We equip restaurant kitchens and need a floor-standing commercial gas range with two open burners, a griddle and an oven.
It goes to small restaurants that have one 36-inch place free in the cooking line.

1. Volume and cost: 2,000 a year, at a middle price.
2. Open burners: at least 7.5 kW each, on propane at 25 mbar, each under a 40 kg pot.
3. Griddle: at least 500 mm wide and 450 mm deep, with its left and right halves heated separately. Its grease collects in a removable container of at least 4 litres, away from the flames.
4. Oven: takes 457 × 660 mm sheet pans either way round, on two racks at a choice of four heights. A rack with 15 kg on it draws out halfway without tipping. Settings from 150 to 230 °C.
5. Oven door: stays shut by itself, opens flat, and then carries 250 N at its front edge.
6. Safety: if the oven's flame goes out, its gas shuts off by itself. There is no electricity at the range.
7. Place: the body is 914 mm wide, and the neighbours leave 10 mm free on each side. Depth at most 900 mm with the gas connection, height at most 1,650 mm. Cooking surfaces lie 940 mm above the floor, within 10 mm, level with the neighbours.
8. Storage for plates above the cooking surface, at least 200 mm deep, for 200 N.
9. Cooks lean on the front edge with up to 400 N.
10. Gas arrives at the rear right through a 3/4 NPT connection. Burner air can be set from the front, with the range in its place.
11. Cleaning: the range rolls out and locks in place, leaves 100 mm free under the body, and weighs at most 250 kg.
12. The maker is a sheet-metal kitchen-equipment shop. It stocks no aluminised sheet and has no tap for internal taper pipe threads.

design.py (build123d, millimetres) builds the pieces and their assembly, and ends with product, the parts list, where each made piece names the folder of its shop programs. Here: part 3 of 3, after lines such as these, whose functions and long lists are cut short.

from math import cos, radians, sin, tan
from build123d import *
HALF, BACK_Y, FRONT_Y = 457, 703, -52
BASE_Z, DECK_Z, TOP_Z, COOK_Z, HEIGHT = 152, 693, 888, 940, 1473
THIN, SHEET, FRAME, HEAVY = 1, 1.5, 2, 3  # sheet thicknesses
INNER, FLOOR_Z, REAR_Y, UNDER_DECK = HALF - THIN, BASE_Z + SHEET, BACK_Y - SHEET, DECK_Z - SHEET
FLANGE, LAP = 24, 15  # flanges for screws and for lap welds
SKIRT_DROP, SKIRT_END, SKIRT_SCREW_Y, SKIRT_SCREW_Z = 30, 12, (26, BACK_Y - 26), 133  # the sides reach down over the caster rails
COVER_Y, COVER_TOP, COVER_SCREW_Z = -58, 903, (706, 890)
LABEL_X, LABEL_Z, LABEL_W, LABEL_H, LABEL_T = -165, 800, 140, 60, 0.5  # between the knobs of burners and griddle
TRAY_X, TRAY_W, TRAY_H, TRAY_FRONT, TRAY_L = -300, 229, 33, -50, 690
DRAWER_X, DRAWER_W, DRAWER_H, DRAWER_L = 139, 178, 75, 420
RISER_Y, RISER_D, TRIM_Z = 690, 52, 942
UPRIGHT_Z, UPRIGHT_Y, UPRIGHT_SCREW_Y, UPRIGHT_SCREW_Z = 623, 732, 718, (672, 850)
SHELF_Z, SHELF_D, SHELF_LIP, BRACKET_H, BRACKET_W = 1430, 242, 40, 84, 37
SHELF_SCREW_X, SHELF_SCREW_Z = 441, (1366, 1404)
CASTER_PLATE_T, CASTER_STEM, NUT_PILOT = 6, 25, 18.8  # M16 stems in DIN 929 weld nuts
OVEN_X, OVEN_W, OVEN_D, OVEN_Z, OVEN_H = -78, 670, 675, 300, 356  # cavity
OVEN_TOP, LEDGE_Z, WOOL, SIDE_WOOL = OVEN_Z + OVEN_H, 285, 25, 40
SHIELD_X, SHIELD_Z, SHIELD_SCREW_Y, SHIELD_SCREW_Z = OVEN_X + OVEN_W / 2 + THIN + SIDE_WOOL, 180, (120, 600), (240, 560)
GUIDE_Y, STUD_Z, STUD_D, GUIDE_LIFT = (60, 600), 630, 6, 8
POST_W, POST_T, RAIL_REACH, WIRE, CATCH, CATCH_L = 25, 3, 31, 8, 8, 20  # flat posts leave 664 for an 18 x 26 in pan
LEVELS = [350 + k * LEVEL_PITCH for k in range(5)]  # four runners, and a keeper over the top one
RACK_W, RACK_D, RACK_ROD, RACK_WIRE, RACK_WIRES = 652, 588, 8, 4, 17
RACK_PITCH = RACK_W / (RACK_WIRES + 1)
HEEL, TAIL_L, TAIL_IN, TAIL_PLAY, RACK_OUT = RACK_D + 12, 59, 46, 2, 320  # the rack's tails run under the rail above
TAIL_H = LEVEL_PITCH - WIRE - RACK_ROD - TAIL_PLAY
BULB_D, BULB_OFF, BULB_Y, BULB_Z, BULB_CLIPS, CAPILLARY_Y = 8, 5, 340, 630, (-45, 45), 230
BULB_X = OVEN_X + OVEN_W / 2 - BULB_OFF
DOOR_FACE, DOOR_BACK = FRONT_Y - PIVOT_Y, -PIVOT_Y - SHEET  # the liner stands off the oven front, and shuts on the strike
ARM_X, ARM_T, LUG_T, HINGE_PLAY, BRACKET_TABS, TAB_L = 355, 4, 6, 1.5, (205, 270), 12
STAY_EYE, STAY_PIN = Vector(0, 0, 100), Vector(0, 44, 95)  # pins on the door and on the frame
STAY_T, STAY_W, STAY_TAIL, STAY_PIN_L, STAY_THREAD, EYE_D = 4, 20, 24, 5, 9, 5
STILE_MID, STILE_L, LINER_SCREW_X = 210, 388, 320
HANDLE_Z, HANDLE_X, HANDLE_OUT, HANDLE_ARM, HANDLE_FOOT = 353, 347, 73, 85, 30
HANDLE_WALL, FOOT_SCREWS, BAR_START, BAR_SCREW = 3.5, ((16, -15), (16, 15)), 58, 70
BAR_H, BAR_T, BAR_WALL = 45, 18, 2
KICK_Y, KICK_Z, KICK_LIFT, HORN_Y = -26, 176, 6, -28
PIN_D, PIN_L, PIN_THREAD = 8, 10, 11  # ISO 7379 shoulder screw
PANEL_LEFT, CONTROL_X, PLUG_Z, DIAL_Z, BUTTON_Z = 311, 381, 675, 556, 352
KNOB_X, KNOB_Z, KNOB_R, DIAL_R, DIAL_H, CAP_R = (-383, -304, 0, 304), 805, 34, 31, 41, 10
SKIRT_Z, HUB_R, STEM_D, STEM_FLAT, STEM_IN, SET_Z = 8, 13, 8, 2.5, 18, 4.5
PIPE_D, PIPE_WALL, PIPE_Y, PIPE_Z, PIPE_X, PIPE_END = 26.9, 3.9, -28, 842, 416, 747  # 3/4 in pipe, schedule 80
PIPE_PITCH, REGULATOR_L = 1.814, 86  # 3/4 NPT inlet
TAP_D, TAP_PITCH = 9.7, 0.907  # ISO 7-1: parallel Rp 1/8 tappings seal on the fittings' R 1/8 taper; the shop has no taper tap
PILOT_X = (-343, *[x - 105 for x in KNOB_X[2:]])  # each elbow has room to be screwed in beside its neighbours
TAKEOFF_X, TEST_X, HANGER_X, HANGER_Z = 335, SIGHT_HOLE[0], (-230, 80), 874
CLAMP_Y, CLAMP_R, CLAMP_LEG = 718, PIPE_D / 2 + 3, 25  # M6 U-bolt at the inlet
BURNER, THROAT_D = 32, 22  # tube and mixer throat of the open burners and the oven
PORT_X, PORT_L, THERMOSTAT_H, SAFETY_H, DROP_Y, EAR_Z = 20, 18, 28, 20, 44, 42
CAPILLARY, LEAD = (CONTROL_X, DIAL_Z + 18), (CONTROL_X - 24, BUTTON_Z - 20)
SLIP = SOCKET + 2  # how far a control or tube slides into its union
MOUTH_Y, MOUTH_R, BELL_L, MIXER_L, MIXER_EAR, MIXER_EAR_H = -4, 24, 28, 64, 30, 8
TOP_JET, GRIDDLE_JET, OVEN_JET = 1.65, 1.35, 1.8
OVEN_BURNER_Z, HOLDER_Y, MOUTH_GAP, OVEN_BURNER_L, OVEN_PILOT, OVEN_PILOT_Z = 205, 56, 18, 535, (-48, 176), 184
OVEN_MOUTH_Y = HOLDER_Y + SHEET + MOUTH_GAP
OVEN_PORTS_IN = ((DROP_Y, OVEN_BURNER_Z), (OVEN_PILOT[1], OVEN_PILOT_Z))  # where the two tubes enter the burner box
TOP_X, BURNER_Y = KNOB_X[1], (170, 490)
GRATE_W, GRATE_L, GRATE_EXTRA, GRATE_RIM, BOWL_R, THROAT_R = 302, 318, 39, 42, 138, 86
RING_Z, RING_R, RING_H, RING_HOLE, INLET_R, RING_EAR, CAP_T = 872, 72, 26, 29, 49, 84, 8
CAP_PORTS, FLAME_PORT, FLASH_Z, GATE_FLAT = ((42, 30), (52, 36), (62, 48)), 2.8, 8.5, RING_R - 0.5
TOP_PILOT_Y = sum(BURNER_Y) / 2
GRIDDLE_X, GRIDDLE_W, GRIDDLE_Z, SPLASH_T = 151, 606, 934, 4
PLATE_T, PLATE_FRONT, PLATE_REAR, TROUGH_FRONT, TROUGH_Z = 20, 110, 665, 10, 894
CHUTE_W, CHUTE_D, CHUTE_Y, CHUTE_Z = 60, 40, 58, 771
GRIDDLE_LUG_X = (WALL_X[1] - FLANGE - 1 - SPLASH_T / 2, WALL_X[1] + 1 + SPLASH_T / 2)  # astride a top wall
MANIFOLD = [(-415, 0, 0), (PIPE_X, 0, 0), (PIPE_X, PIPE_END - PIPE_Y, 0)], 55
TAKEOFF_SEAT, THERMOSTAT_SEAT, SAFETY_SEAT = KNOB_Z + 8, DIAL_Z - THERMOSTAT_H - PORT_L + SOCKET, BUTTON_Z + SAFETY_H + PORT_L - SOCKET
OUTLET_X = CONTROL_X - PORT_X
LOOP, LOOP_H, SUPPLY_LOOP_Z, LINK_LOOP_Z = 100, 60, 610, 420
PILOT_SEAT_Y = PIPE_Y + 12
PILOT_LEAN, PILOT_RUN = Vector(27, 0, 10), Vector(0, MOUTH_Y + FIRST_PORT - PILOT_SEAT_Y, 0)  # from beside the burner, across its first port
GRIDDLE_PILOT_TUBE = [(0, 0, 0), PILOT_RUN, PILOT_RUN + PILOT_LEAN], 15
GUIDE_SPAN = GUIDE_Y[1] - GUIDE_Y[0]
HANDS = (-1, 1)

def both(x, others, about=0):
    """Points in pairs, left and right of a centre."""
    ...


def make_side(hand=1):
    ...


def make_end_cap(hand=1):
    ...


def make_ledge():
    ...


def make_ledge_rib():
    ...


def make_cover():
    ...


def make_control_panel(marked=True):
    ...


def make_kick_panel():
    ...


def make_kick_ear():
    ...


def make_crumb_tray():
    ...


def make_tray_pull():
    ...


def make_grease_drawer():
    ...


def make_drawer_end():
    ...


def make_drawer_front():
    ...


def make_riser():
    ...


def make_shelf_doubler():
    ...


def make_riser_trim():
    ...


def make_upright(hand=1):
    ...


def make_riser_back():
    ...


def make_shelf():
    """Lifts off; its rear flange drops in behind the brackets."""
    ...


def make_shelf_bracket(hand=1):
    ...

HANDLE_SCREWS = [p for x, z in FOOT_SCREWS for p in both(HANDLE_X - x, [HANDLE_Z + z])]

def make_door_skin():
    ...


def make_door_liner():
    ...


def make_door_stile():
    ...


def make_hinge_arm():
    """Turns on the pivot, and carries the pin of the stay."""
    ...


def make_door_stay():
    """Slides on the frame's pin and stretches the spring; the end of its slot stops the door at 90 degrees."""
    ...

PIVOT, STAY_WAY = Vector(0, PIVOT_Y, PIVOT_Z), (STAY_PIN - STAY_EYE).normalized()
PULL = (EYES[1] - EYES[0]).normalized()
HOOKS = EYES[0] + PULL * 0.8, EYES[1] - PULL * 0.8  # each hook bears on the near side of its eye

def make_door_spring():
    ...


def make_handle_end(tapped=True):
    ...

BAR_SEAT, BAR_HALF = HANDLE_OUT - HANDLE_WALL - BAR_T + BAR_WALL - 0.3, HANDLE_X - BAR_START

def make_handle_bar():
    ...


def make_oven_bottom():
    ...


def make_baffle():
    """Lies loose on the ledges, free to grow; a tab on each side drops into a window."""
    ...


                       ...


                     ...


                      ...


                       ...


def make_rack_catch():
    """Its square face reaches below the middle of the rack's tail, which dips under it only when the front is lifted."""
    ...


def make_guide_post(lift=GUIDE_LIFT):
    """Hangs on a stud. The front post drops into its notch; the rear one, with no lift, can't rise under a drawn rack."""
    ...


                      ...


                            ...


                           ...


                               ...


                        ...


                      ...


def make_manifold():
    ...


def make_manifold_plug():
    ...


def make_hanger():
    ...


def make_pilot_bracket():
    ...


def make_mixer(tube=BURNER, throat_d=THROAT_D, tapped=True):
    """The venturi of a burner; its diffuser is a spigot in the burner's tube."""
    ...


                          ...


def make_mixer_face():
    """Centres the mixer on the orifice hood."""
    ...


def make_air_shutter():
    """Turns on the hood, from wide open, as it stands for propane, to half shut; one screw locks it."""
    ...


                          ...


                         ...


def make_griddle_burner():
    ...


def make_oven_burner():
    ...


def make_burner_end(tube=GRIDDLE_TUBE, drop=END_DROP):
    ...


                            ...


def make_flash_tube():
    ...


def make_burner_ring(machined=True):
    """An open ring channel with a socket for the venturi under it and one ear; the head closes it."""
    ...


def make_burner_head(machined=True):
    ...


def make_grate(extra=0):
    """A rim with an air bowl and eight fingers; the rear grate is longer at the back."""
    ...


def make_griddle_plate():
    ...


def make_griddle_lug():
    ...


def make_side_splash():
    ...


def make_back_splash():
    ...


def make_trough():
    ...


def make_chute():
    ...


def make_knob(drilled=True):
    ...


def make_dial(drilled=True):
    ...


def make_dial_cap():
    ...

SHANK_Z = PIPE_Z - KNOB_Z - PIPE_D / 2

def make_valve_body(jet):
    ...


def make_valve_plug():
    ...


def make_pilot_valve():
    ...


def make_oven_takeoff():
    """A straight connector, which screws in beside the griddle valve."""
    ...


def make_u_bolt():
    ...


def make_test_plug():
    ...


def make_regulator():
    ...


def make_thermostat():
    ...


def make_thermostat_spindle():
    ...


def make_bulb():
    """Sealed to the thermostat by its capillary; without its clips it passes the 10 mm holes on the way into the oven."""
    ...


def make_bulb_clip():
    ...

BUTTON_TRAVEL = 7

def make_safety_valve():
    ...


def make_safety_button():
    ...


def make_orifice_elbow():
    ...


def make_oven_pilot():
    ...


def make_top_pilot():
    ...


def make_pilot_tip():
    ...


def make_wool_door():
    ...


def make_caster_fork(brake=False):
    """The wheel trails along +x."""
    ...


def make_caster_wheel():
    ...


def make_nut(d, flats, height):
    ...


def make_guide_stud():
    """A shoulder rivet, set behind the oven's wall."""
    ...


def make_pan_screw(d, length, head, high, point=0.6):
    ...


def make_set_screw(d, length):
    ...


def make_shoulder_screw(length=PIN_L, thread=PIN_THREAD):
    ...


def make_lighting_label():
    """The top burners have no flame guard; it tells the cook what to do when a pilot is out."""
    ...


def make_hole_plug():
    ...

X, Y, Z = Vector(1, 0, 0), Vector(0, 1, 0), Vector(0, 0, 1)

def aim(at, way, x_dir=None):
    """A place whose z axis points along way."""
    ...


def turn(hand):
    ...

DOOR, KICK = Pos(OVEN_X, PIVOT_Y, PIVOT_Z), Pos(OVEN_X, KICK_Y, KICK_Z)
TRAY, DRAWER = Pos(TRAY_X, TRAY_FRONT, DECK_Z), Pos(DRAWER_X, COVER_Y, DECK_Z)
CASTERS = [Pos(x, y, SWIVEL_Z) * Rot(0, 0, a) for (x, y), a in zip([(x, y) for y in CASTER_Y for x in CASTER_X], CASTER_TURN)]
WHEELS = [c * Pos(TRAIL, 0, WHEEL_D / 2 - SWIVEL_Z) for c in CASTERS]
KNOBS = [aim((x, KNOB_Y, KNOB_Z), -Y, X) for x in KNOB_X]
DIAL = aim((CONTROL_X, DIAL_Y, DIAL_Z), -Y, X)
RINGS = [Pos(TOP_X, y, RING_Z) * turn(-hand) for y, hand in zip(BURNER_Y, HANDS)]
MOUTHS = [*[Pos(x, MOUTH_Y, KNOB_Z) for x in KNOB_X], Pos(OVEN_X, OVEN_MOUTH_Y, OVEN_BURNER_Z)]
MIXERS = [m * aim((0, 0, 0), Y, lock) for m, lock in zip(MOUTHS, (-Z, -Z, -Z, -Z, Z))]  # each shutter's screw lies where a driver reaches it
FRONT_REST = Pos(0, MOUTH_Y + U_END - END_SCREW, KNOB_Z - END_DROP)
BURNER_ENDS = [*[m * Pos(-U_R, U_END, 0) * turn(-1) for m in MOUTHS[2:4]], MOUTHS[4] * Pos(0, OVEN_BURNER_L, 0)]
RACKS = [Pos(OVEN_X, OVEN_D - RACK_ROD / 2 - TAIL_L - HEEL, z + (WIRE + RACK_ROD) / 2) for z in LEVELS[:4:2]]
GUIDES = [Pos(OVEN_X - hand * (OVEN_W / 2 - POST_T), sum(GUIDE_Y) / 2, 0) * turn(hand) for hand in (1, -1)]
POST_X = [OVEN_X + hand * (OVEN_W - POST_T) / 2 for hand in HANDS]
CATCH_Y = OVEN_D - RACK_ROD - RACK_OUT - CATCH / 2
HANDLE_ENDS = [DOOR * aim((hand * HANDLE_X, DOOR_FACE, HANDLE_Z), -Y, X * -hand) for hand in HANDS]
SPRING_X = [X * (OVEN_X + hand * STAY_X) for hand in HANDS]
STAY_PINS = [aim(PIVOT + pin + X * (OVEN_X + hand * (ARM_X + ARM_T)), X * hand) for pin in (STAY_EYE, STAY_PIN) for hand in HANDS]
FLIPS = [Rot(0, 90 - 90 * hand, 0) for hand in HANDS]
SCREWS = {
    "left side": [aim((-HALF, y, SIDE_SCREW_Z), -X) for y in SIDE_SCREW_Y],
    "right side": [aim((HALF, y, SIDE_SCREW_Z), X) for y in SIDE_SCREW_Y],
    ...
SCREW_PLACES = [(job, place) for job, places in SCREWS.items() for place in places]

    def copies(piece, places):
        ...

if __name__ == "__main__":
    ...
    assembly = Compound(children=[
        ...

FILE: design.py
        *copies(make_caster_fork(), CASTERS[2:]),  # Plain fork
        *copies(make_caster_wheel(), WHEELS),  # Caster wheel
        Pos(-HALF, 0, BASE_Z) * make_side(-1),  # Left side-1
        Pos(HALF, 0, BASE_Z) * make_side(),  # Right side-1
        *copies(make_pan_screw(5, 8, 9.5, 3.7), [aim((hand * HALF, y, SKIRT_SCREW_Z), X * hand) for hand in HANDS for y in SKIRT_SCREW_Y]),  # Skirt screw
        Pos(-INNER, 0, UNDER_DECK) * make_end_cap(-1),  # Left end cap-1
        Pos(INNER, 0, UNDER_DECK) * make_end_cap(),  # Right end cap-1
        Pos(0, 0, COOK_Z) * make_ledge(),  # Ledge-1
        *copies(make_ledge_rib(), [Pos(hand * (INNER - FLANGE - FRAME / 2), 0, COOK_Z) for hand in HANDS]),  # Ledge rib
        Pos(0, COVER_Y, DECK_Z) * make_cover(),  # Manifold cover-1
        Pos(LABEL_X, COVER_Y, LABEL_Z) * make_lighting_label(),  # Lighting label-1
        Pos(CONTROL_X, FRONT_Y, DIAL_Z) * make_control_panel(),  # Control panel-1
        aim((CONTROL_X, FRONT_Y, PLUG_Z), -Y) * make_hole_plug(),  # Hole plug-1
        KICK * make_kick_panel(),  # Kick panel-1
        *copies(make_kick_ear(), [KICK * flip * Pos(ARM_X, 0, 0) for flip in FLIPS]),  # Kick ear
        *copies(make_nut(6, 10, 5.2), [KICK * aim((hand * (ARM_X + HEAVY), 0, 0), X * hand) for hand in HANDS]),  # Pivot nut
        TRAY * make_crumb_tray(),  # Crumb tray-1
        TRAY * Pos(0, 0, TRAY_H) * make_tray_pull(),  # Tray pull-1
        DRAWER * make_grease_drawer(),  # Grease drawer-1
        DRAWER * Pos(0, DRAWER_L, 0) * make_drawer_end(),  # Drawer end-1
        DRAWER * make_drawer_front(),  # Drawer front-1
        Pos(0, RISER_Y, TOP_Z) * make_riser(),  # Riser-1

        *copies(make_shelf_doubler(), [Pos(hand * SHELF_SCREW_X, RISER_Y + THIN, SHELF_Z) for hand in HANDS]),  # Shelf doubler
        Pos(-HALF, RISER_Y, TRIM_Z) * make_riser_trim(),  # Riser trim-1
        Pos(-INNER, UPRIGHT_Y, UPRIGHT_Z) * make_upright(-1),  # Left upright-1
        Pos(INNER, UPRIGHT_Y, UPRIGHT_Z) * make_upright(),  # Right upright-1
        Pos(0, UPRIGHT_Y, TOP_Z) * make_riser_back(),  # Riser back-1
        Pos(0, RISER_Y, SHELF_Z) * make_shelf(),  # Shelf-1

        Pos(-HALF, RISER_Y, SHELF_Z) * make_shelf_bracket(-1),  # Left shelf bracket-1
        Pos(HALF, RISER_Y, SHELF_Z) * make_shelf_bracket(),  # Right shelf bracket-1
        DOOR * make_door_skin(),  # Door skin-1
        DOOR * make_door_liner(),  # Door liner-1
        DOOR * make_wool_door(),  # Wool door-1
        *copies(make_door_stile(), [DOOR * Pos(0, 0, STILE_MID) * flip * Pos(ARM_X, 0, 0) for flip in FLIPS]),  # Door stile
        *copies(make_hinge_arm(), [DOOR * Pos(hand * (ARM_X + ARM_T / 2), 0, 0) for hand in HANDS]),  # Hinge arm
        *copies(make_door_stay(), [aim(x + PIVOT + STAY_EYE, X.cross(STAY_WAY), X) for x in SPRING_X]),  # Door stay
        *copies(make_shoulder_screw(STAY_PIN_L, STAY_THREAD), STAY_PINS),  # Stay screw
        *copies(make_door_spring(), [aim(x + HOOKS[0], PULL, X) for x in SPRING_X]),  # Door spring
        *copies(make_shoulder_screw(), [DOOR * aim((hand * (ARM_X - HINGE_PLAY), 0, 0), X * hand) for hand in HANDS]),  # Pivot screw
        *copies(make_shoulder_screw(), [KICK * aim((hand * ARM_X, 0, 0), X * -hand) for hand in HANDS]),  # Pivot screw
        *copies(make_handle_end(), HANDLE_ENDS),  # Handle end
        DOOR * Pos(0, DOOR_FACE - BAR_SEAT + BAR_WALL - BAR_T / 2, HANDLE_Z) * make_handle_bar(),  # Handle bar-1
        *copies(make_pan_screw(4, 10, 8, 3.1), [DOOR * aim((x, DOOR_FACE + THIN + SHEET, z), Y) for x, z in HANDLE_SCREWS]),  # Handle screw
        *copies(make_pan_screw(4, 10, 8, 3.1), [end * aim((BAR_SCREW, 0, BAR_SEAT - BAR_WALL), -Z) for end in HANDLE_ENDS]),  # Bar screw
        Pos(OVEN_X, OVEN_D / 2 + 1, OVEN_Z) * make_oven_bottom(),  # Oven bottom-1
        Pos(OVEN_X, OVEN_D / 2, LEDGE_Z + THIN) * make_baffle(),  # Baffle-1
        *copies(make_guide_stud(), [aim((OVEN_X + hand * OVEN_W / 2, y, STUD_Z), X * -hand) for hand in HANDS for y in GUIDE_Y]),  # Guide stud
        *copies(make_guide_post(), [Pos(x, GUIDE_Y[0], STUD_Z) for x in POST_X]),  # Guide post
        *copies(make_guide_post(lift=0), [Pos(x, GUIDE_Y[1], STUD_Z) for x in POST_X]),  # Rear post
        *copies(make_guide_rail(), [g * Pos(0, -GUIDE_SPAN / 2, z) for g in GUIDES for z in LEVELS]),  # Guide rail
        *copies(make_rack_catch(), [Pos(OVEN_X + hand * (OVEN_W / 2 - POST_T - RAIL_REACH), CATCH_Y, z - (WIRE + CATCH) / 2)
                                    for hand in HANDS for z in LEVELS[1:]]),  # Rack catch
        *copies(make_rack_frame(), RACKS),  # Rack frame
        *copies(make_rack_bar(), [rack * Pos(0, k * RACK_D / 3, 0) for rack in RACKS for k in (1, 2, 3)]),  # Rack bar
        *copies(make_rack_wire(), [rack * Pos((k - RACK_WIRES // 2) * RACK_PITCH, RACK_D / 2, (RACK_ROD + RACK_WIRE) / 2)
                                   for rack in RACKS for k in range(RACK_WIRES)]),  # Rack wire
        Pos(0, PIPE_Y, PIPE_Z) * make_manifold(),  # Manifold-1
        Pos(MANIFOLD[0][0][0] - HEAVY / 2, PIPE_Y, PIPE_Z) * make_manifold_plug(),  # Manifold plug-1
        *copies(make_hanger(), [Pos(x, PIPE_Y, PIPE_Z) for x in HANGER_X]),  # Hanger
        Pos(PIPE_X, CLAMP_Y, PIPE_Z) * make_u_bolt(),  # U-bolt-1
        *copies(make_nut(6, 10, 5.2), [aim((x, y, PIPE_Z - PIPE_D / 2 - HEAVY), -Z) for x, y in both(CLAMP_R, [CLAMP_Y], PIPE_X)]),  # Clamp nut
        Pos(PIPE_X, PIPE_END - 14 + REGULATOR_L / 2, PIPE_Z) * make_regulator(),  # Regulator-1
        *copies(make_valve_body(TOP_JET), [Pos(x, PIPE_Y, KNOB_Z) for x in KNOB_X[:2]]),  # Burner valve
        *copies(make_valve_body(GRIDDLE_JET), [Pos(x, PIPE_Y, KNOB_Z) for x in KNOB_X[2:]]),  # Griddle valve
        *copies(make_valve_plug(), [Pos(x, PIPE_Y, KNOB_Z) for x in KNOB_X]),  # Valve plug
        *copies(make_pilot_valve(), [Pos(x, PIPE_Y, KNOB_Z) for x in PILOT_X]),  # Pilot valve
        Pos(TAKEOFF_X, PIPE_Y, KNOB_Z) * make_oven_takeoff(),  # Oven takeoff-1
        Pos(TEST_X, PIPE_Y, KNOB_Z) * make_test_plug(),  # Test plug-1
        Pos(CONTROL_X, 0, DIAL_Z) * make_thermostat(),  # Thermostat-1
        Pos(CONTROL_X, 0, DIAL_Z) * make_thermostat_spindle(),  # Thermostat spindle-1
        Pos(BULB_X, BULB_Y, BULB_Z) * make_bulb(),  # Bulb-1
        *copies(make_bulb_clip(), [Pos(BULB_X, BULB_Y + y, BULB_Z) for y in BULB_CLIPS]),  # Bulb clip
        Pos(CONTROL_X, 0, BUTTON_Z) * make_safety_valve(),  # Safety valve-1
        Pos(CONTROL_X, 0, BUTTON_Z) * make_safety_button(),  # Safety button-1
        Pos(TAKEOFF_X, PIPE_Y, SAFETY_SEAT) * make_supply_tube(),  # Supply tube-1
        Pos(CONTROL_X + PORT_X, PIPE_Y, SAFETY_SEAT) * make_link_tube(),  # Link tube-1
        Pos(OUTLET_X, PIPE_Y, THERMOSTAT_SEAT) * make_oven_tube(),  # Oven tube-1
        Pos(OUTLET_X, PIPE_Y, SAFETY_SEAT) * make_oven_pilot_tube(),  # Oven pilot tube-1
        Pos(OVEN_X, DROP_Y, OVEN_BURNER_Z) * make_orifice_elbow(),  # Orifice elbow-1
        aim((OVEN_X, HOLDER_Y + SHEET, OVEN_BURNER_Z), Y) * make_nut(12, 18, 6),  # Orifice nut-1
        Pos(*OVEN_PILOT, FLOOR_Z) * make_oven_pilot(),  # Oven pilot-1
        Pos(PILOT_X[0], PILOT_SEAT_Y, KNOB_Z) * make_top_pilot_tube(),  # Top pilot tube-1
        Pos(TOP_X, TOP_PILOT_Y, RING_Z) * make_top_pilot(),  # Top pilot-1
        *copies(make_flash_tube(), [Pos(TOP_X, TOP_PILOT_Y + hand * 7, RING_Z + FLASH_Z) * turn(hand) for hand in HANDS]),  # Flash tube
        *copies(make_griddle_pilot_tube(), [Pos(x, PILOT_SEAT_Y, KNOB_Z) for x in PILOT_X[1:]]),  # Griddle pilot tube
        *copies(make_pilot_tip(), [Pos(x, PILOT_SEAT_Y, KNOB_Z) * aim(GRIDDLE_PILOT_TUBE[0][-1], PILOT_LEAN) for x in PILOT_X[1:]]),  # Pilot tip
        *copies(make_pilot_bracket(), [FRONT_REST * Pos(x, 0, 0) for x in PILOT_X[1:]]),  # Pilot bracket
        MOUTHS[0] * make_long_venturi(),  # Long venturi-1
        MOUTHS[1] * make_short_venturi(),  # Short venturi-1
        *copies(make_griddle_burner(), MOUTHS[2:4]),  # Griddle burner
        MOUTHS[4] * make_oven_burner(),  # Oven burner-1
        *copies(make_burner_end(), BURNER_ENDS[:2]),  # Burner end
        BURNER_ENDS[2] * make_oven_burner_end(),  # Oven burner end-1
        *copies(make_mixer(), [*MIXERS[:2], MIXERS[4]]),  # Mixer
        *copies(make_griddle_mixer(), MIXERS[2:4]),  # Griddle mixer
        *copies(make_mixer_face(), MIXERS),  # Mixer face
        *copies(make_air_shutter(), [m * Pos(0, 0, -THIN) for m in MIXERS]),  # Air shutter
        *copies(make_pan_screw(4, 8, 8, 3.1), [m * aim((MIXER_EAR, 0, -2 * THIN), -Z) for m in MIXERS]),  # Shutter screw
        *copies(make_pan_screw(4, 8, 8, 3.1), [m * aim((-MIXER_EAR, 0, -THIN), -Z) for m in MIXERS]),  # Face screw
        *copies(make_burner_ring(), RINGS),  # Burner ring
        *copies(make_set_screw(5, 6), [ring * aim((INLET_R + BURNER / 2 + 6, 0, -8), X) for ring in RINGS]),  # Ring set screw
        *copies(make_burner_head(), [ring * Pos(0, 0, RING_H) for ring in RINGS]),  # Burner head
        Pos(TOP_X, BURNER_Y[0], TOP_Z) * make_grate(),  # Front grate-1
        Pos(TOP_X, BURNER_Y[1], TOP_Z) * make_grate(GRATE_EXTRA),  # Rear grate-1
        Pos(GRIDDLE_X, PLATE_FRONT, GRIDDLE_Z) * make_griddle_plate(),  # Griddle plate-1
        *copies(make_griddle_lug(), [Pos(x, (PLATE_FRONT + PLATE_REAR) / 2, GRIDDLE_Z - PLATE_T) for x in GRIDDLE_LUG_X]),  # Griddle lug
        *copies(make_side_splash(), [Pos(GRIDDLE_X + hand * (GRIDDLE_W - SPLASH_T) / 2, 0, TOP_Z) for hand in HANDS]),  # Side splash
        Pos(GRIDDLE_X, PLATE_REAR, GRIDDLE_Z) * make_back_splash(),  # Back splash-1
        Pos(GRIDDLE_X, CHUTE_Y, TROUGH_Z) * make_trough(),  # Trough-1
        Pos(DRAWER_X, CHUTE_Y, CHUTE_Z) * make_chute(),  # Chute-1
        *copies(make_knob(), KNOBS),  # Knob
        DIAL * make_dial(),  # Dial-1
        DIAL * Pos(0, 0, DIAL_H - THIN / 2) * make_dial_cap(),  # Dial cap-1
        *copies(make_set_screw(5, 10), [k * aim((0, -STEM_FLAT - 10, SET_Z), -Y) for k in (*KNOBS, DIAL)]),  # Knob set screw
        *copies(make_pan_screw(4.8, 13, 9.1, 4, 3.8), [place for _, place in SCREW_PLACES]),  # Sheet screw
    ])

    def each(name, *numbers):
        """Names of copies: each("Knob", 2, 4) is Knob-2 to Knob-4."""
        first, last = numbers if len(numbers) > 1 else (1, *numbers)
        return [f"{name}-{k}" for k in range(first, last + 1)]

    def screws(*jobs):
        return [f"Sheet screw-{k}" for k, (job, _) in enumerate(SCREW_PLACES, 1) if job in jobs]

    def made(material, finish, *names):
        return {name: {"folder": name.lower().replace(" ", "_"), "material": material, "finish": finish} for name in names}

    def bought(name, finish, material, *threads, **more):
        return {"bought": name, "finish": finish, "material": material, "threads": list(threads), **more}

    def thread(male, d, pitch, start, end):
        return {"male": male, "d": d, "pitch": pitch, "from": start, "to": end}

    def joined(how, piece, *others):
        return [[other, piece, how] for other in others]

    def put(names, way=Z, travel=60):
        return {"put": names if isinstance(names, list) else [names], "from": way, "travel": travel}

    def thread_in(names, *path):
        return {"put": names if isinstance(names, list) else [names], "path": path}

    def group(name, first, *steps):
        return {"group": name, "steps": [{"put": first if isinstance(first, list) else [first]}, *steps]}

    def drive(job, travel=20):
        return put(screws(job), Plane(SCREWS[job][0]).z_dir, travel)

    def joint(name, kind, at, axis, on="frame", **more):
        return {"name": name, "type": kind, "on": on, "moves": name, "at": at, "axis": axis, **more}

    def swung(names, at, angle, *path, axis=X):
        """It leaves its place by turning first."""
        return {**thread_in(names, *path), "turn": {"at": at, "axis": axis, "angle": angle}}

    def mixer_on(k):
        return (put(mixers[k - 1], -Y), put(f"Mixer face-{k}", -Y), put(f"Face screw-{k}", -Y), put(f"Air shutter-{k}", -Y),
                put(f"Shutter screw-{k}", -Y))

    taper = thread(True, TAP_D, TAP_PITCH, (0, 0, SHANK_Z + 5), (0, 0, SHANK_Z - 3))
    valves = [*each("Burner valve", 2), *each("Griddle valve", 2)]
    valve = f"gas burner valve R 1/8, quarter turn, with propane orifice hood: {TOP_JET} mm for open burners, {GRIDDLE_JET} mm for the griddle"
    caster = "swivel caster 125 mm, M16 stem, 135 kg (front pair with side brake)"
    thermostat, safety = "gas oven thermostat 120-260 C", "thermoelectric gas safety valve with spring-return push button"
    rack_wires = [each("Rack wire", k * RACK_WIRES + 1, (k + 1) * RACK_WIRES) for k in (0, 1)]
    rack_bars, rails = [each("Rack bar", k, k + 2) for k in (1, 4)], [each("Guide rail", k, k + 4) for k in (1, 6)]
    catches, posts = [each("Rack catch", k, k + 3) for k in (1, 5)], [[f"Guide post-{k}", f"Rear post-{k}"] for k in (1, 2)]
    burners = ["Long venturi-1", "Short venturi-1", *each("Griddle burner", 2), "Oven burner-1"]
    mixers, burner_ends = [*each("Mixer", 2), *each("Griddle mixer", 2), "Mixer-3"], [*each("Burner end", 2), "Oven burner end-1"]
    door_weldment = ["Door skin-1", *each("Door stile", 2), *each("Hinge arm", 2)]
    inlet = (PIPE_X, PIPE_END + REGULATOR_L - 20, PIPE_Z)

    product = {
        "name": "36-inch restaurant gas range with two burners, griddle and oven",
        "yearly": 2000,
        "pieces": {
            # The shop has no aluminised sheet, and zinc bears neither oven heat nor food: the chassis is ferritic stainless
            **made("stainless steel 430", "stainless steel", "Base", "Caster rail", "Oven front", "Hinge plate", "Cavity", "Cavity back", "Oven ledge",
                   "Flue", "Deck", "Back", "Bulkhead", "Top wall", "Drawer guide", "Burner rest", "Griddle rest", "Burner holder", "Spring anchor",
                   "Riser back", "Caster plate", "Door strike", "Drawer tunnel", "Inlet bracket", "Pilot bracket", "Baffle"),
            **made("galvanised steel DX51D", "zinc steel", "Heat shield", "Spring cover"),
            **made("stainless steel 430", "stainless steel", "Left side", "Right side", "Left end cap", "Right end cap", "Ledge", "Manifold cover",
                   "Control panel", "Kick panel", "Kick ear", "Crumb tray", "Tray pull", "Grease drawer", "Drawer end", "Drawer front", "Riser",
                   "Riser trim", "Left upright", "Right upright", "Shelf", "Left shelf bracket", "Right shelf bracket", "Door skin", "Door stile",
                   "Hinge arm", "Hinge bracket", "Door stay", "Dial cap", "Ledge rib", "Shelf doubler", "Mixer face", "Air shutter"),
            **made("stainless steel 304", "stainless steel", "Supply tube", "Link tube", "Oven tube", "Oven pilot tube", "Top pilot tube",
                   "Griddle pilot tube", "Flash tube", "Long venturi", "Short venturi", "Griddle burner", "Oven burner", "Burner end",
                   "Oven burner end", "Flue collar", "Door spring"),
            **made("mild steel S235", "black paint", "Manifold", "Manifold plug", "Hanger"),
            **made("mild steel S235", "nickel", "Rack frame", "Rack bar", "Rack wire", "Guide post", "Rear post", "Guide rail", "Rack catch"),

            **made("mild steel S235", "steel", "Griddle plate", "Griddle lug", "Side splash", "Back splash", "Trough", "Chute"),
            **made("steel DC01", "dark grey paint", "Door liner", "Oven bottom"),
            **made("cast iron", "#38383a paint", "Front grate", "Rear grate", "Burner ring", "Burner head"),
            **made("aluminium A380", "aluminium", "Handle end", "Mixer", "Griddle mixer"),
            **made("aluminium 6063-T6", "aluminium", "Handle bar"),
            **made("bakelite", "black plastic", "Knob", "Dial"),
            # Handle, bar, pivot, stay and set screws and the caster stems go in with heat-proof thread locker
            **{name: {"bought": size, "finish": "stainless steel", "material": "stainless steel"} for name, size in (
                ("Sheet screw", "TAPPING 4.8x13"), ("Handle screw", "ISO7045 M4x10"), ("Bar screw", "ISO7045 M4x10"), ("Shutter screw", "ISO7045 M4x8"),
                ("Ring set screw", "ISO4026 M5x6"), ("Knob set screw", "ISO4026 M5x10"), ("Orifice nut", "ISO4035 M12"), ("Pivot nut", "ISO4032 M6"),
                ("Face screw", "ISO7045 M4x8"), ("Clamp nut", "ISO4032 M6"), ("Skirt screw", "ISO7045 M5x8"))},

            "U-bolt": bought("U-bolt M6 for 3/4 in pipe", "stainless steel", "stainless steel",
                             *[thread(True, 6, 1, (x, 0, -5), (x, 0, -CLAMP_LEG)) for x in (-CLAMP_R, CLAMP_R)]),
            "Guide stud": bought("shoulder rivet 6 x 3.5, shank 4 mm", "stainless steel", "stainless steel", set=True),
            "Stay screw": bought("shoulder screw 8x5 M6", "steel", "steel", thread(True, 6, 1, (0, 0, 0), (0, 0, -STAY_THREAD))),
            "Weld nut": bought("weld nut DIN 929 M16", "steel", "steel", thread(False, 16, 2, (0, 0, 0), (0, 0, 13))),
            "Pivot screw": bought("shoulder screw ISO 7379 8x10 M6", "steel", "steel", thread(True, 6, 1, (0, 0, 0), (0, 0, -PIN_THREAD))),
            "Hole plug": bought("snap-in hole plug 19 mm", "dark grey plastic", "PA6"),
            "Lighting label": bought("self-adhesive steel label 140 x 60, etched: Pilot out - shut its burners, air the kitchen, then relight",
                                     "stainless steel", "stainless steel"),
            "Caster head": bought(caster, "zinc steel", "steel", thread(True, 16, 2, (0, 0, 11), (0, 0, 11 + CASTER_STEM))),
            "Braked fork": bought(caster, "zinc steel", "steel"), "Plain fork": bought(caster, "zinc steel", "steel"),
            "Caster wheel": bought(caster, "black plastic", "PA6"),
            "Wool side": bought("mineral wool slab 40 mm, grooved, left", "#d8c88a felt", "mineral wool", grams=750),
            "Wool control side": bought("mineral wool slab 40 mm, grooved, right", "#d8c88a felt", "mineral wool", grams=750),
            "Wool top": bought("mineral wool slab 25 mm, top", "#d8c88a felt", "mineral wool", grams=750),
            "Wool back": bought("mineral wool slab 25 mm, back", "#d8c88a felt", "mineral wool", grams=300),
            "Wool door": bought("mineral wool slab 50 mm", "#d8c88a felt", "mineral wool", grams=700),
            "Regulator": bought("gas appliance regulator 3/4 NPT, 10 in water column", "aluminium", "aluminium",
                                *[thread(False, PIPE_D, PIPE_PITCH, (0, y, 0), (0, y + 16, 0)) for y in (-REGULATOR_L / 2, REGULATOR_L / 2 - 16)]),
            "Burner valve": bought(valve, "brass", "brass", taper), "Griddle valve": bought(valve, "brass", "brass", taper),
            "Valve plug": bought(valve, "brass", "brass"),
            "Pilot valve": bought("pilot needle valve R 1/8 x 5 mm compression", "brass", "brass", taper),
            "Oven takeoff": bought("straight compression connector R 1/8 x 10 mm", "brass", "brass", taper),
            "Test plug": bought("pipe plug R 1/8", "brass", "brass", taper),
            "Thermostat": bought(thermostat, "aluminium", "aluminium"), "Thermostat spindle": bought(thermostat, "brass", "brass"),
            "Bulb": bought("thermostat sensing bulb", "stainless steel", "stainless steel"),
            "Bulb clip": bought("P-clip 8 mm", "stainless steel", "stainless steel"),
            "Safety valve": bought(safety, "aluminium", "aluminium"), "Safety button": bought(safety, "#c0182e plastic", "aluminium"),
            "Orifice elbow": bought(f"gas orifice elbow M12 x 10 mm compression, propane jet {OVEN_JET} mm", "brass", "brass",
                                    thread(True, 12, 1.75, (0, HOLDER_Y - DROP_Y, 0), (0, HOLDER_Y - DROP_Y + 20, 0))),
            "Oven pilot": bought("oven pilot burner with thermocouple and bracket", "steel", "stainless steel"),
            "Top pilot": bought("shrouded standing pilot, 5 mm compression", "steel", "stainless steel"),
            "Pilot tip": bought("pilot tip, 5 mm compression", "brass", "brass"),
        },
        "bodies": {
            "frame": ["Base-1"],
            "door": [*door_weldment, "Door liner-1", "Wool door-1", *each("Handle end", 2), "Handle bar-1", *each("Handle screw", 4),
                     *each("Bar screw", 2), *screws("liner"), *each("Stay screw", 2)],
            **{f"stay {k}": [f"Door stay-{k}"] for k in (1, 2)},
            "kick": ["Kick panel-1", *each("Kick ear", 2), *each("Pivot screw", 3, 4), *each("Pivot nut", 2)],
            "tray": ["Crumb tray-1", "Tray pull-1"],
            "drawer": ["Grease drawer-1", "Drawer end-1", "Drawer front-1"],
            "dial": ["Dial-1", "Dial cap-1", "Thermostat spindle-1", "Knob set screw-5"],
            "button": ["Safety button-1"],
            **{f"knob {k}": [f"Knob-{k}", f"Valve plug-{k}", f"Knob set screw-{k}"] for k in range(1, 5)},
            **{f"rack {k}": [f"Rack frame-{k}", *rack_bars[k - 1], *rack_wires[k - 1]] for k in (1, 2)},
            **{f"swivel {k}": [fork] for k, fork in enumerate([*each("Braked fork", 2), *each("Plain fork", 2)], 1)},
            **{f"wheel {k}": [f"Caster wheel-{k}"] for k in range(1, 5)},
        },
        "joins": [
            # MIG welds of the chassis; thin sheet is lapped, and plug or spot welded
            *joined("weld", "Base-1", *each("Caster rail", 2), *each("Weld nut", 4), "Burner holder-1", "Oven front-1", "Cavity-1", "Cavity back-1",
                    "Back-1"),
            *[j for k in (1, 2) for j in joined("weld", f"Caster rail-{k}", *each("Caster plate", 2 * k - 1, 2 * k))],
            *joined("weld", "Cavity-1", "Oven front-1", "Cavity back-1", *each("Oven ledge", 2), *each("Hinge plate", 2)),
            *joined("weld", "Oven front-1", *each("Hinge bracket", 2), "Door strike-1", "Deck-1"),
            *joined("weld", "Cavity back-1", "Flue collar-1", *each("Spring anchor", 2)),
            *joined("weld", "Back-1", "Deck-1", "Flue-1", "Inlet bracket-1", "Burner rest-1", *each("Top wall", 2, 3)),
            *joined("weld", "Deck-1", "Bulkhead-1", *each("Top wall", 4), *each("Drawer guide", 2), "Drawer tunnel-1"),
            *joined("weld", "Bulkhead-1", "Burner rest-1", *each("Top wall", 4)),
            *joined("weld", "Top wall-2", *each("Griddle rest", 2)), *joined("weld", "Top wall-3", *each("Griddle rest", 2)),
            # Spot and TIG welds of the stainless pieces
            *joined("weld", "Ledge-1", "Left end cap-1", "Right end cap-1", *each("Ledge rib", 2)),
            ["Ledge rib-1", "Left end cap-1", "weld"], ["Ledge rib-2", "Right end cap-1", "weld"],
            *joined("weld", "Kick panel-1", *each("Kick ear", 2)),
            *joined("weld", "Crumb tray-1", "Tray pull-1"),
            *joined("weld", "Grease drawer-1", "Drawer end-1", "Drawer front-1"),
            *joined("weld", "Riser-1", "Riser trim-1", "Left upright-1", "Right upright-1", *each("Shelf doubler", 2)),
            *joined("weld", "Riser back-1", "Left upright-1", "Right upright-1"),
            *joined("weld", "Door skin-1", *each("Door stile", 2)),
            *[[f"Hinge arm-{k}", f"Door stile-{k}", "weld"] for k in (1, 2)],
            *[[burner, end, "weld"] for burner, end in zip(burners[2:], burner_ends)],
            # MIG welds of griddle and manifold; resistance welds of racks and guides
            *joined("weld", "Griddle plate-1", *each("Side splash", 2), "Back splash-1", "Trough-1", *each("Griddle lug", 2)),
            *joined("weld", "Trough-1", *each("Side splash", 2), "Chute-1"), *joined("weld", "Back splash-1", *each("Side splash", 2)),
            *joined("weld", "Manifold-1", "Manifold plug-1", *each("Hanger", 2)),
            *[j for k in (0, 1) for bar in rack_bars[k] for j in joined("weld", bar, f"Rack frame-{k + 1}", *rack_wires[k])],
            *[j for k in (0, 1) for post in posts[k] for j in joined("weld", post, *rails[k])],
            *[[catch, rail, "weld"] for k in (0, 1) for catch, rail in zip(catches[k], rails[k][1:])],
            *[[burner, mixer, "crimp"] for burner, mixer in zip(burners, mixers)],  # the tube's end is swaged onto the spigot
            *joined("crimp", "Supply tube-1", "Oven takeoff-1", "Safety valve-1"), *joined("crimp", "Link tube-1", "Safety valve-1", "Thermostat-1"),
            *joined("crimp", "Oven tube-1", "Thermostat-1", "Orifice elbow-1"), *joined("crimp", "Oven pilot tube-1", "Safety valve-1", "Oven pilot-1"),
            *joined("crimp", "Top pilot tube-1", "Pilot valve-1", "Top pilot-1"),
            *[j for k in (1, 2) for j in joined("crimp", f"Griddle pilot tube-{k}", f"Pilot valve-{k + 1}", f"Pilot tip-{k}")],
            *joined("crimp", "Top pilot-1", *each("Flash tube", 2)),  # pinched in the shroud
            *joined("clamp", "Bulb-1", *each("Bulb clip", 2)),
            *joined("stake", "Cavity-1", *each("Guide stud", 4)), ["Hole plug-1", "Control panel-1", "snap"], ["Dial cap-1", "Dial-1", "glue"],
            ["Lighting label-1", "Manifold cover-1", "glue"],
            # What lies or hangs by its weight
            *[[f"Burner head-{k}", f"Burner ring-{k}", "rests"] for k in (1, 2)],
            *[[grate, wall, "rests"] for grate in ("Front grate-1", "Rear grate-1") for wall in each("Top wall", 2)],
            ["Side splash-1", "Top wall-2", "rests"], ["Side splash-2", "Top wall-4", "rests"],
            *[[loose, ledge, "rests"] for loose in ("Oven bottom-1", "Baffle-1") for ledge in each("Oven ledge", 2)],
            *[[post, f"Guide stud-{k}", "rests"] for k, post in enumerate(posts[0] + posts[1], 1)], ["Wool top-1", "Cavity-1", "rests"],
            ["Shelf-1", "Left shelf bracket-1", "rests"], ["Shelf-1", "Right shelf bracket-1", "rests"],
        ],
        "joints": [
            # The springs pull the door shut from 60 degrees; further down its weight just wins, and lays it on its stops
            joint("door", "hinge", DOOR.position, X, range=[0, 90]),
            *[joint(f"stay {k}", "hinge", x + PIVOT + STAY_EYE, X, "door") for k, x in enumerate(SPRING_X, 1)],
            joint("kick", "turn-slide", KICK.position, Z, about=X, range={"slide": [0, KICK_LIFT], "turn": [0, 90]}, after={"kick.slide": KICK_LIFT},
                  holds_by="hand"),
            joint("tray", "slide", TRAY.position, -Y, range=[0, TRAY_L], comes_out=True),
            joint("drawer", "slide", DRAWER.position, -Y, range=[0, DRAWER_L], comes_out=True),
            joint("dial", "hinge", DIAL.position, -Y, range=[0, 270], holds_by=["Thermostat spindle-1", "Thermostat-1"]),
            joint("button", "slide", (CONTROL_X, 0, BUTTON_Z), Y, range=[0, BUTTON_TRAVEL], holds_by=["Safety button-1", "Safety valve-1"]),
            *[joint(f"knob {k}", "hinge", knob.position, -Y, range=[0, 90], holds_by=[f"Valve plug-{k}", valves[k - 1]])
              for k, knob in enumerate(KNOBS, 1)],
            *[joint(f"rack {k}", "slide", rack.position, -Y, range=[0, RACK_OUT], after={"door": 90}, lifts_off=True)
              for k, rack in enumerate(RACKS, 1)],
            *[joint(f"swivel {k}", "hinge", c.position, Z) for k, c in enumerate(CASTERS, 1)],
            *[joint(f"wheel {k}", "hinge", w.position, Plane(w).y_dir, f"swivel {k}") for k, w in enumerate(WHEELS, 1)],
        ],
        "loops": [{"between": [f"stay {k}", "frame"], "type": "slot", "at": x + PIVOT + STAY_PIN, "axis": X, "along": STAY_WAY}
                  for k, x in enumerate(SPRING_X, 1)],
        "stops": [
            {"joint": "door", "at": 0, "between": ["Door liner-1", "Door strike-1"]},
            {"joint": "door", "at": 90, "between": ["Door stay-1", "Stay screw-3"]},
            *[{"joint": "kick.slide", "at": at, "between": ["Pivot screw-3", "Hinge bracket-1"]} for at in (0, KICK_LIFT)],
            {"joint": "kick.turn", "at": 90, "between": ["Kick panel-1", "Oven front-1"]},
            {"joint": "tray", "at": 0, "between": ["Tray pull-1", "Manifold cover-1"]},
            {"joint": "drawer", "at": 0, "between": ["Drawer front-1", "Manifold cover-1"]},
            *[{"joint": f"rack {k}", "at": 0, "between": [f"Rack frame-{k}", "Cavity back-1"]} for k in (1, 2)],
            *[{"joint": f"rack {k}", "at": RACK_OUT, "between": [f"Rack frame-{k}", f"Rack catch-{2 * k - 1}"]} for k in (1, 2)],
        ],
        "springs": [{"copy": f"Door spring-{k}", "from": ["frame", x + HOOKS[0]], "to": [f"stay {k}", x + HOOKS[1]]} for k, x in enumerate(SPRING_X, 1)],
        "cables": [
            {"d": 3, "finish": "white fabric", "through": [  # capillary in glass-fibre sleeving
                ["frame", (CAPILLARY[0], 0, CAPILLARY[1]), Y], ["frame", (OVEN_X + OVEN_W / 2 + 40, CAPILLARY_Y, BULB_Z), -X],
                ["frame", (OVEN_X + OVEN_W / 2, CAPILLARY_Y, BULB_Z), -X], ["frame", (BULB_X, BULB_Y - 75, BULB_Z), Y]]},
            {"d": 3, "finish": "white fabric", "through": [  # thermocouple lead in glass-fibre sleeving
                ["frame", (LEAD[0], 0, LEAD[1]), Y], ["frame", (LEAD[0] - 12, 40, LEAD[1] - 10), Y],
                ["frame", (SHIELD_X + 10, OVEN_PILOT[1] + 5, OVEN_PILOT_Z), -X], ["frame", (OVEN_X + OVEN_W / 2, OVEN_PILOT[1] + 5, OVEN_PILOT_Z), -X],
                ["frame", (OVEN_PILOT[0] + 3, OVEN_PILOT[1] + 15, OVEN_PILOT_Z), -X]]},
        ],
        "order": [
            {"put": ["Base-1"]},
            put(each("Caster rail", 2), -Z), put(each("Caster plate", 4), -Z), put(each("Weld nut", 4)), put("Burner holder-1"),
            group("cavity", "Cavity-1", put(each("Oven ledge", 2), -Y, 700), put(each("Guide stud", 2), X, 20), put(each("Guide stud", 3, 4), -X, 20),
                  put(each("Hinge plate", 2), Y), put("Cavity back-1", Y), put(["Flue collar-1", *each("Spring anchor", 2)], Y)),
            put("@cavity"),
            group("front", "Oven front-1", put([*each("Hinge bracket", 2), "Door strike-1"], -Y)), put("@front", -Y),
            group("top", "Deck-1", put([*each("Drawer guide", 2), "Drawer tunnel-1"]), put(each("Top wall", 4)), put("Bulkhead-1", -Y, 80),
                  put(each("Griddle rest", 2), Y, 640)),
            put("@top"),
            group("back", "Back-1", put(["Flue-1", "Inlet bracket-1"], Y)), put("@back", Y), put("Burner rest-1"),
            thread_in("Wool side-1", Z * 24, -X * 80), thread_in("Wool control side-1", Z * 24, X * 240),
            put("Wool back-1", -X, 400), put("Wool back-2", X, 560), put("Wool top-1", -X, 780),
            *[put([f"Caster head-{k}", fork, f"Caster wheel-{k}"], -Z) for k, fork in enumerate([*each("Braked fork", 2), *each("Plain fork", 2)], 1)],
            put("Orifice elbow-1", -Y, 150), thread_in("Orifice nut-1", Y * 35, Z * 200, -Y * 200),
            thread_in("Oven pilot-1", Z * 200, -Y * 260), thread_in(screws("oven pilot"), Z * 200, -Y * 260),
            group("oven burner", "Oven burner-1", put("Oven burner end-1", Y), *mixer_on(5)),
            thread_in("@oven burner", Y * 20, Z * 200, -Y * 700), thread_in(screws("oven burner"), Z * 200, -Y * 700),
            thread_in("Baffle-1", Z * 60, -Y * 700), thread_in("Oven bottom-1", Z * 50, -Y * 700),
            put("Heat shield-1", X, 180), thread_in(screws("shield top"), -Z * 40, X * 180), drive("shield rear"),
            swung("Oven tube-1", (0, *OVEN_PORTS_IN[0]), -12, X * 560), swung("Oven pilot tube-1", (0, *OVEN_PORTS_IN[1]), -15, X * 540),
            group("manifold", "Manifold-1", put("Manifold plug-1", -X), put(each("Hanger", 2), -X, 520),
                  *[put([body, f"Valve plug-{k}"], -Z) for k, body in enumerate(valves, 1)],
                  put([*each("Pilot valve", 3), "Oven takeoff-1", "Test plug-1"], -Z)),
            put("@manifold", -Y, 820), drive("hangers"), put("U-bolt-1"), put(each("Clamp nut", 2), -Z, 15),
            thread_in(["Thermostat-1", "Thermostat spindle-1"], Z * SLIP, -Y * 80), thread_in("Link tube-1", -Z * SLIP, -Y * (LOOP + 60)),
            thread_in("Supply tube-1", -Z * SLIP, -Y * 60), thread_in(["Safety valve-1", "Safety button-1"], -Z * SLIP, -Y * 80), drive("controls"),
            # The bulb went through the oven front ahead of its thermostat; it goes on through shield, wool and wall, and then gets its clips
            swung("Bulb-1", (BULB_X, CAPILLARY_Y, BULB_Z), 90, X * 420, axis=Z),
            thread_in(each("Bulb clip", 2), Y * 130, -X * 40, -Y * 580), thread_in(screws("bulb"), -X * 40, -Y * 460),
            *[step for k, way in ((0, X), (1, -X)) for step in (
                group(f"guide {k + 1}", posts[k], put(rails[k], way), put(catches[k], way)),
                swung(f"@guide {k + 1}", (0, GUIDE_Y[1], STUD_Z), -0.9, Y * 20, way * 40, -Y * 680))],
            *[step for k, rack in enumerate(RACKS, 1) for step in (
                group(f"rack {k}", f"Rack frame-{k}", put(rack_bars[k - 1]), put(rack_wires[k - 1])),
                swung(f"@rack {k}", rack.position + (0, HEEL - 6, TAIL_H), -5.1, -Y * 20, -Z * 0.6, -Y * 400, Z * 0.6, -Y * 300))],
            group("handle", "Handle bar-1", put(each("Handle end", 2), -Y), put(each("Bar screw", 2), Y, 15)),
            *[group(f"stile {k}", f"Door stile-{k}", put(f"Hinge arm-{k}", X * hand)) for k, hand in enumerate(HANDS, 1)],
            group("door", "Door skin-1", put("@stile 1", Y), put("@stile 2", Y), put("@handle", -Y), put(each("Handle screw", 4), Y),
                  put(each("Door stay", 2), Y), put("Stay screw-1", -X), put("Stay screw-2", X),
                  put("Wool door-1", Y), put("Door liner-1", Y, 220), drive("liner")),
            put("@door", -Y, 240), put(["Pivot screw-1", "Stay screw-3"], -X), put(["Pivot screw-2", "Stay screw-4"], X, 200),
            put("Door spring-1", -X), thread_in("Door spring-2", X * 40, Y * 12, X * 160),
            thread_in("Spring cover-1", X * 30, Z * 120, X * 150), drive("spring cover"),
            group("kick", "Kick panel-1", put(each("Kick ear", 2), Y)), thread_in("@kick", Z * KICK_LIFT, -Y * 80),
            thread_in("Pivot screw-3", X * 28, Y * 13, -Z * 60), thread_in("Pivot screw-4", -X * 28, Y * 13, -Z * 60),
            thread_in("Pivot nut-1", -X * 9, Y * 13, -Z * 60), thread_in("Pivot nut-2", X * 9, Y * 13, -Z * 60),
            thread_in("Control panel-1", -Z * 6, -Y * 90), drive("panel foot"), put("Hole plug-1", -Y),
            thread_in("Top pilot tube-1", Y * 22, -X * 25, Z * 150),
            *[step for k in (1, 2) for step in (
                group(f"open burner {k}", burners[k - 1], *mixer_on(k), put(f"Burner ring-{3 - k}"), put(f"Ring set screw-{3 - k}", X * (2 * k - 3))),
                thread_in(f"@open burner {k}", Y * 20, X * (51 * k - 52), Z * 150))],
            drive("rings"),
            group("pilot", "Top pilot-1", put("Flash tube-1", -Y), put("Flash tube-2", Y)), put("@pilot"),
            *[step for k in (1, 2) for step in (
                group(f"griddle burner {k}", f"Griddle burner-{k}", put(f"Burner end-{k}", -Y), *mixer_on(k + 2)),
                thread_in(f"@griddle burner {k}", Y * 20, Z * 150),
                group(f"griddle pilot {k}", f"Griddle pilot tube-{k}", put(f"Pilot bracket-{k}", -Y, 170), put(f"Pilot tip-{k}", PILOT_LEAN.normalized())),
                thread_in(f"@griddle pilot {k}", Y * 22, Z * 150))],
            drive("griddle burners"), drive("griddle pilots"),
            put("Left side-1", -X), put("Right side-1", X), drive("left side"), drive("right side"), drive("sides behind"),
            put(each("Skirt screw", 2), -X, 15), put(each("Skirt screw", 3, 4), X, 15),
            group("ledge", "Ledge-1", put("Ledge rib-1", -X), put("Ledge rib-2", X), put(["Left end cap-1", "Right end cap-1"], -Z)),
            put("@ledge", -Y, 120), drive("caps", 80),
            put("Manifold cover-1", -Y, 90), drive("cover"), put("Lighting label-1", -Y),
            put(each("Knob", 4), -Y), group("dial", "Dial-1", put("Dial cap-1", -Y)), put("@dial", -Y), put(each("Knob set screw", 5), -Z, 15),
            group("griddle", "Griddle plate-1", put("Trough-1", -Y), put("Back splash-1", Y), put("Side splash-1", -X), put("Side splash-2", X),
                  put(["Chute-1", *each("Griddle lug", 2)], -Z)),
            put("@griddle", Z, 200), put(each("Burner head", 2)), put(["Front grate-1", "Rear grate-1"]),
            group("riser", "Riser-1", put("Riser trim-1", -Y), put(each("Shelf doubler", 2), Y), put(["Left upright-1", "Right upright-1"], Y),
                  put("Riser back-1", Y), put(["Left shelf bracket-1", "Right shelf bracket-1"], -Y), drive("shelf")),
            put("@riser", Z, 420), drive("left upright"), drive("right upright"), put("Shelf-1"), put("Regulator-1", Y),
            group("tray", "Crumb tray-1", put("Tray pull-1")), put("@tray", -Y, 720),
            group("drawer", "Grease drawer-1", put("Drawer end-1", Y), put("Drawer front-1", -Y)), put("@drawer", -Y, 450),
        ],
        "show": [
            {"move": {f"knob {k}": 90 for k in range(1, 5)}, "seconds": 1},
            {"move": {"button": BUTTON_TRAVEL, "dial": 180}, "seconds": 1},
            {"move": {"door": 90}, "seconds": 1.2},
            {"move": {"rack 1": 280, "drawer": 160, "tray": 200}, "seconds": 1},
            {"move": {"rack 1": 0, "drawer": 0, "tray": 0}, "seconds": 0.8},
            {"move": {"door": 0}, "seconds": 1},
        ],
        "carries": [{"on": ["Shelf-1"], "newtons": 200}, {"on": ["Front grate-1"], "newtons": 400}, {"on": ["Griddle plate-1"], "newtons": 300},
                    {"on": ["Ledge-1"], "newtons": 400}],
        "spec": {
            "size": [2 * HALF, None, HEIGHT],
            "mates": [["Regulator-1", "3/4 NPT"]],
            "loads": [{"on": "Rack frame-1", "newtons": 150, "way": -Z}, {"joint": "door", "newtons": 250}],
            "hot": {**dict.fromkeys([*each("Burner head", 2), *each("Griddle burner", 2), "Oven burner-1"], 350), "Baffle-1": 550,
                    **dict.fromkeys(["Griddle plate-1", "Oven bottom-1"], 300),
                    **dict.fromkeys([*each("Burner ring", 2), *burner_ends], 250),
                    **dict.fromkeys(["Burner rest-1", "Burner holder-1"], 150), **dict.fromkeys(valves, 80)},
            "flows": [  # the farthest of the four top valves, and the oven
                {"of": "propane", "bar": 0.025, "in": inlet, "out": (KNOB_X[0], MOUTH_Y + BELL_L, KNOB_Z),
                 "open": {"knob 1": 90}, "shut": {"knob 1": 0}, "bore": 1.3},
                # Once the pilot burns, the thermocouple holds the safety valve open
                {"of": "propane", "bar": 0.025, "in": inlet, "out": (OVEN_X, OVEN_MOUTH_Y + BELL_L, OVEN_BURNER_Z),
                 "open": {"dial": 180, "button": BUTTON_TRAVEL}, "shut": {"dial": 0, "button": BUTTON_TRAVEL}, "bore": 1.5}],
        },
    }
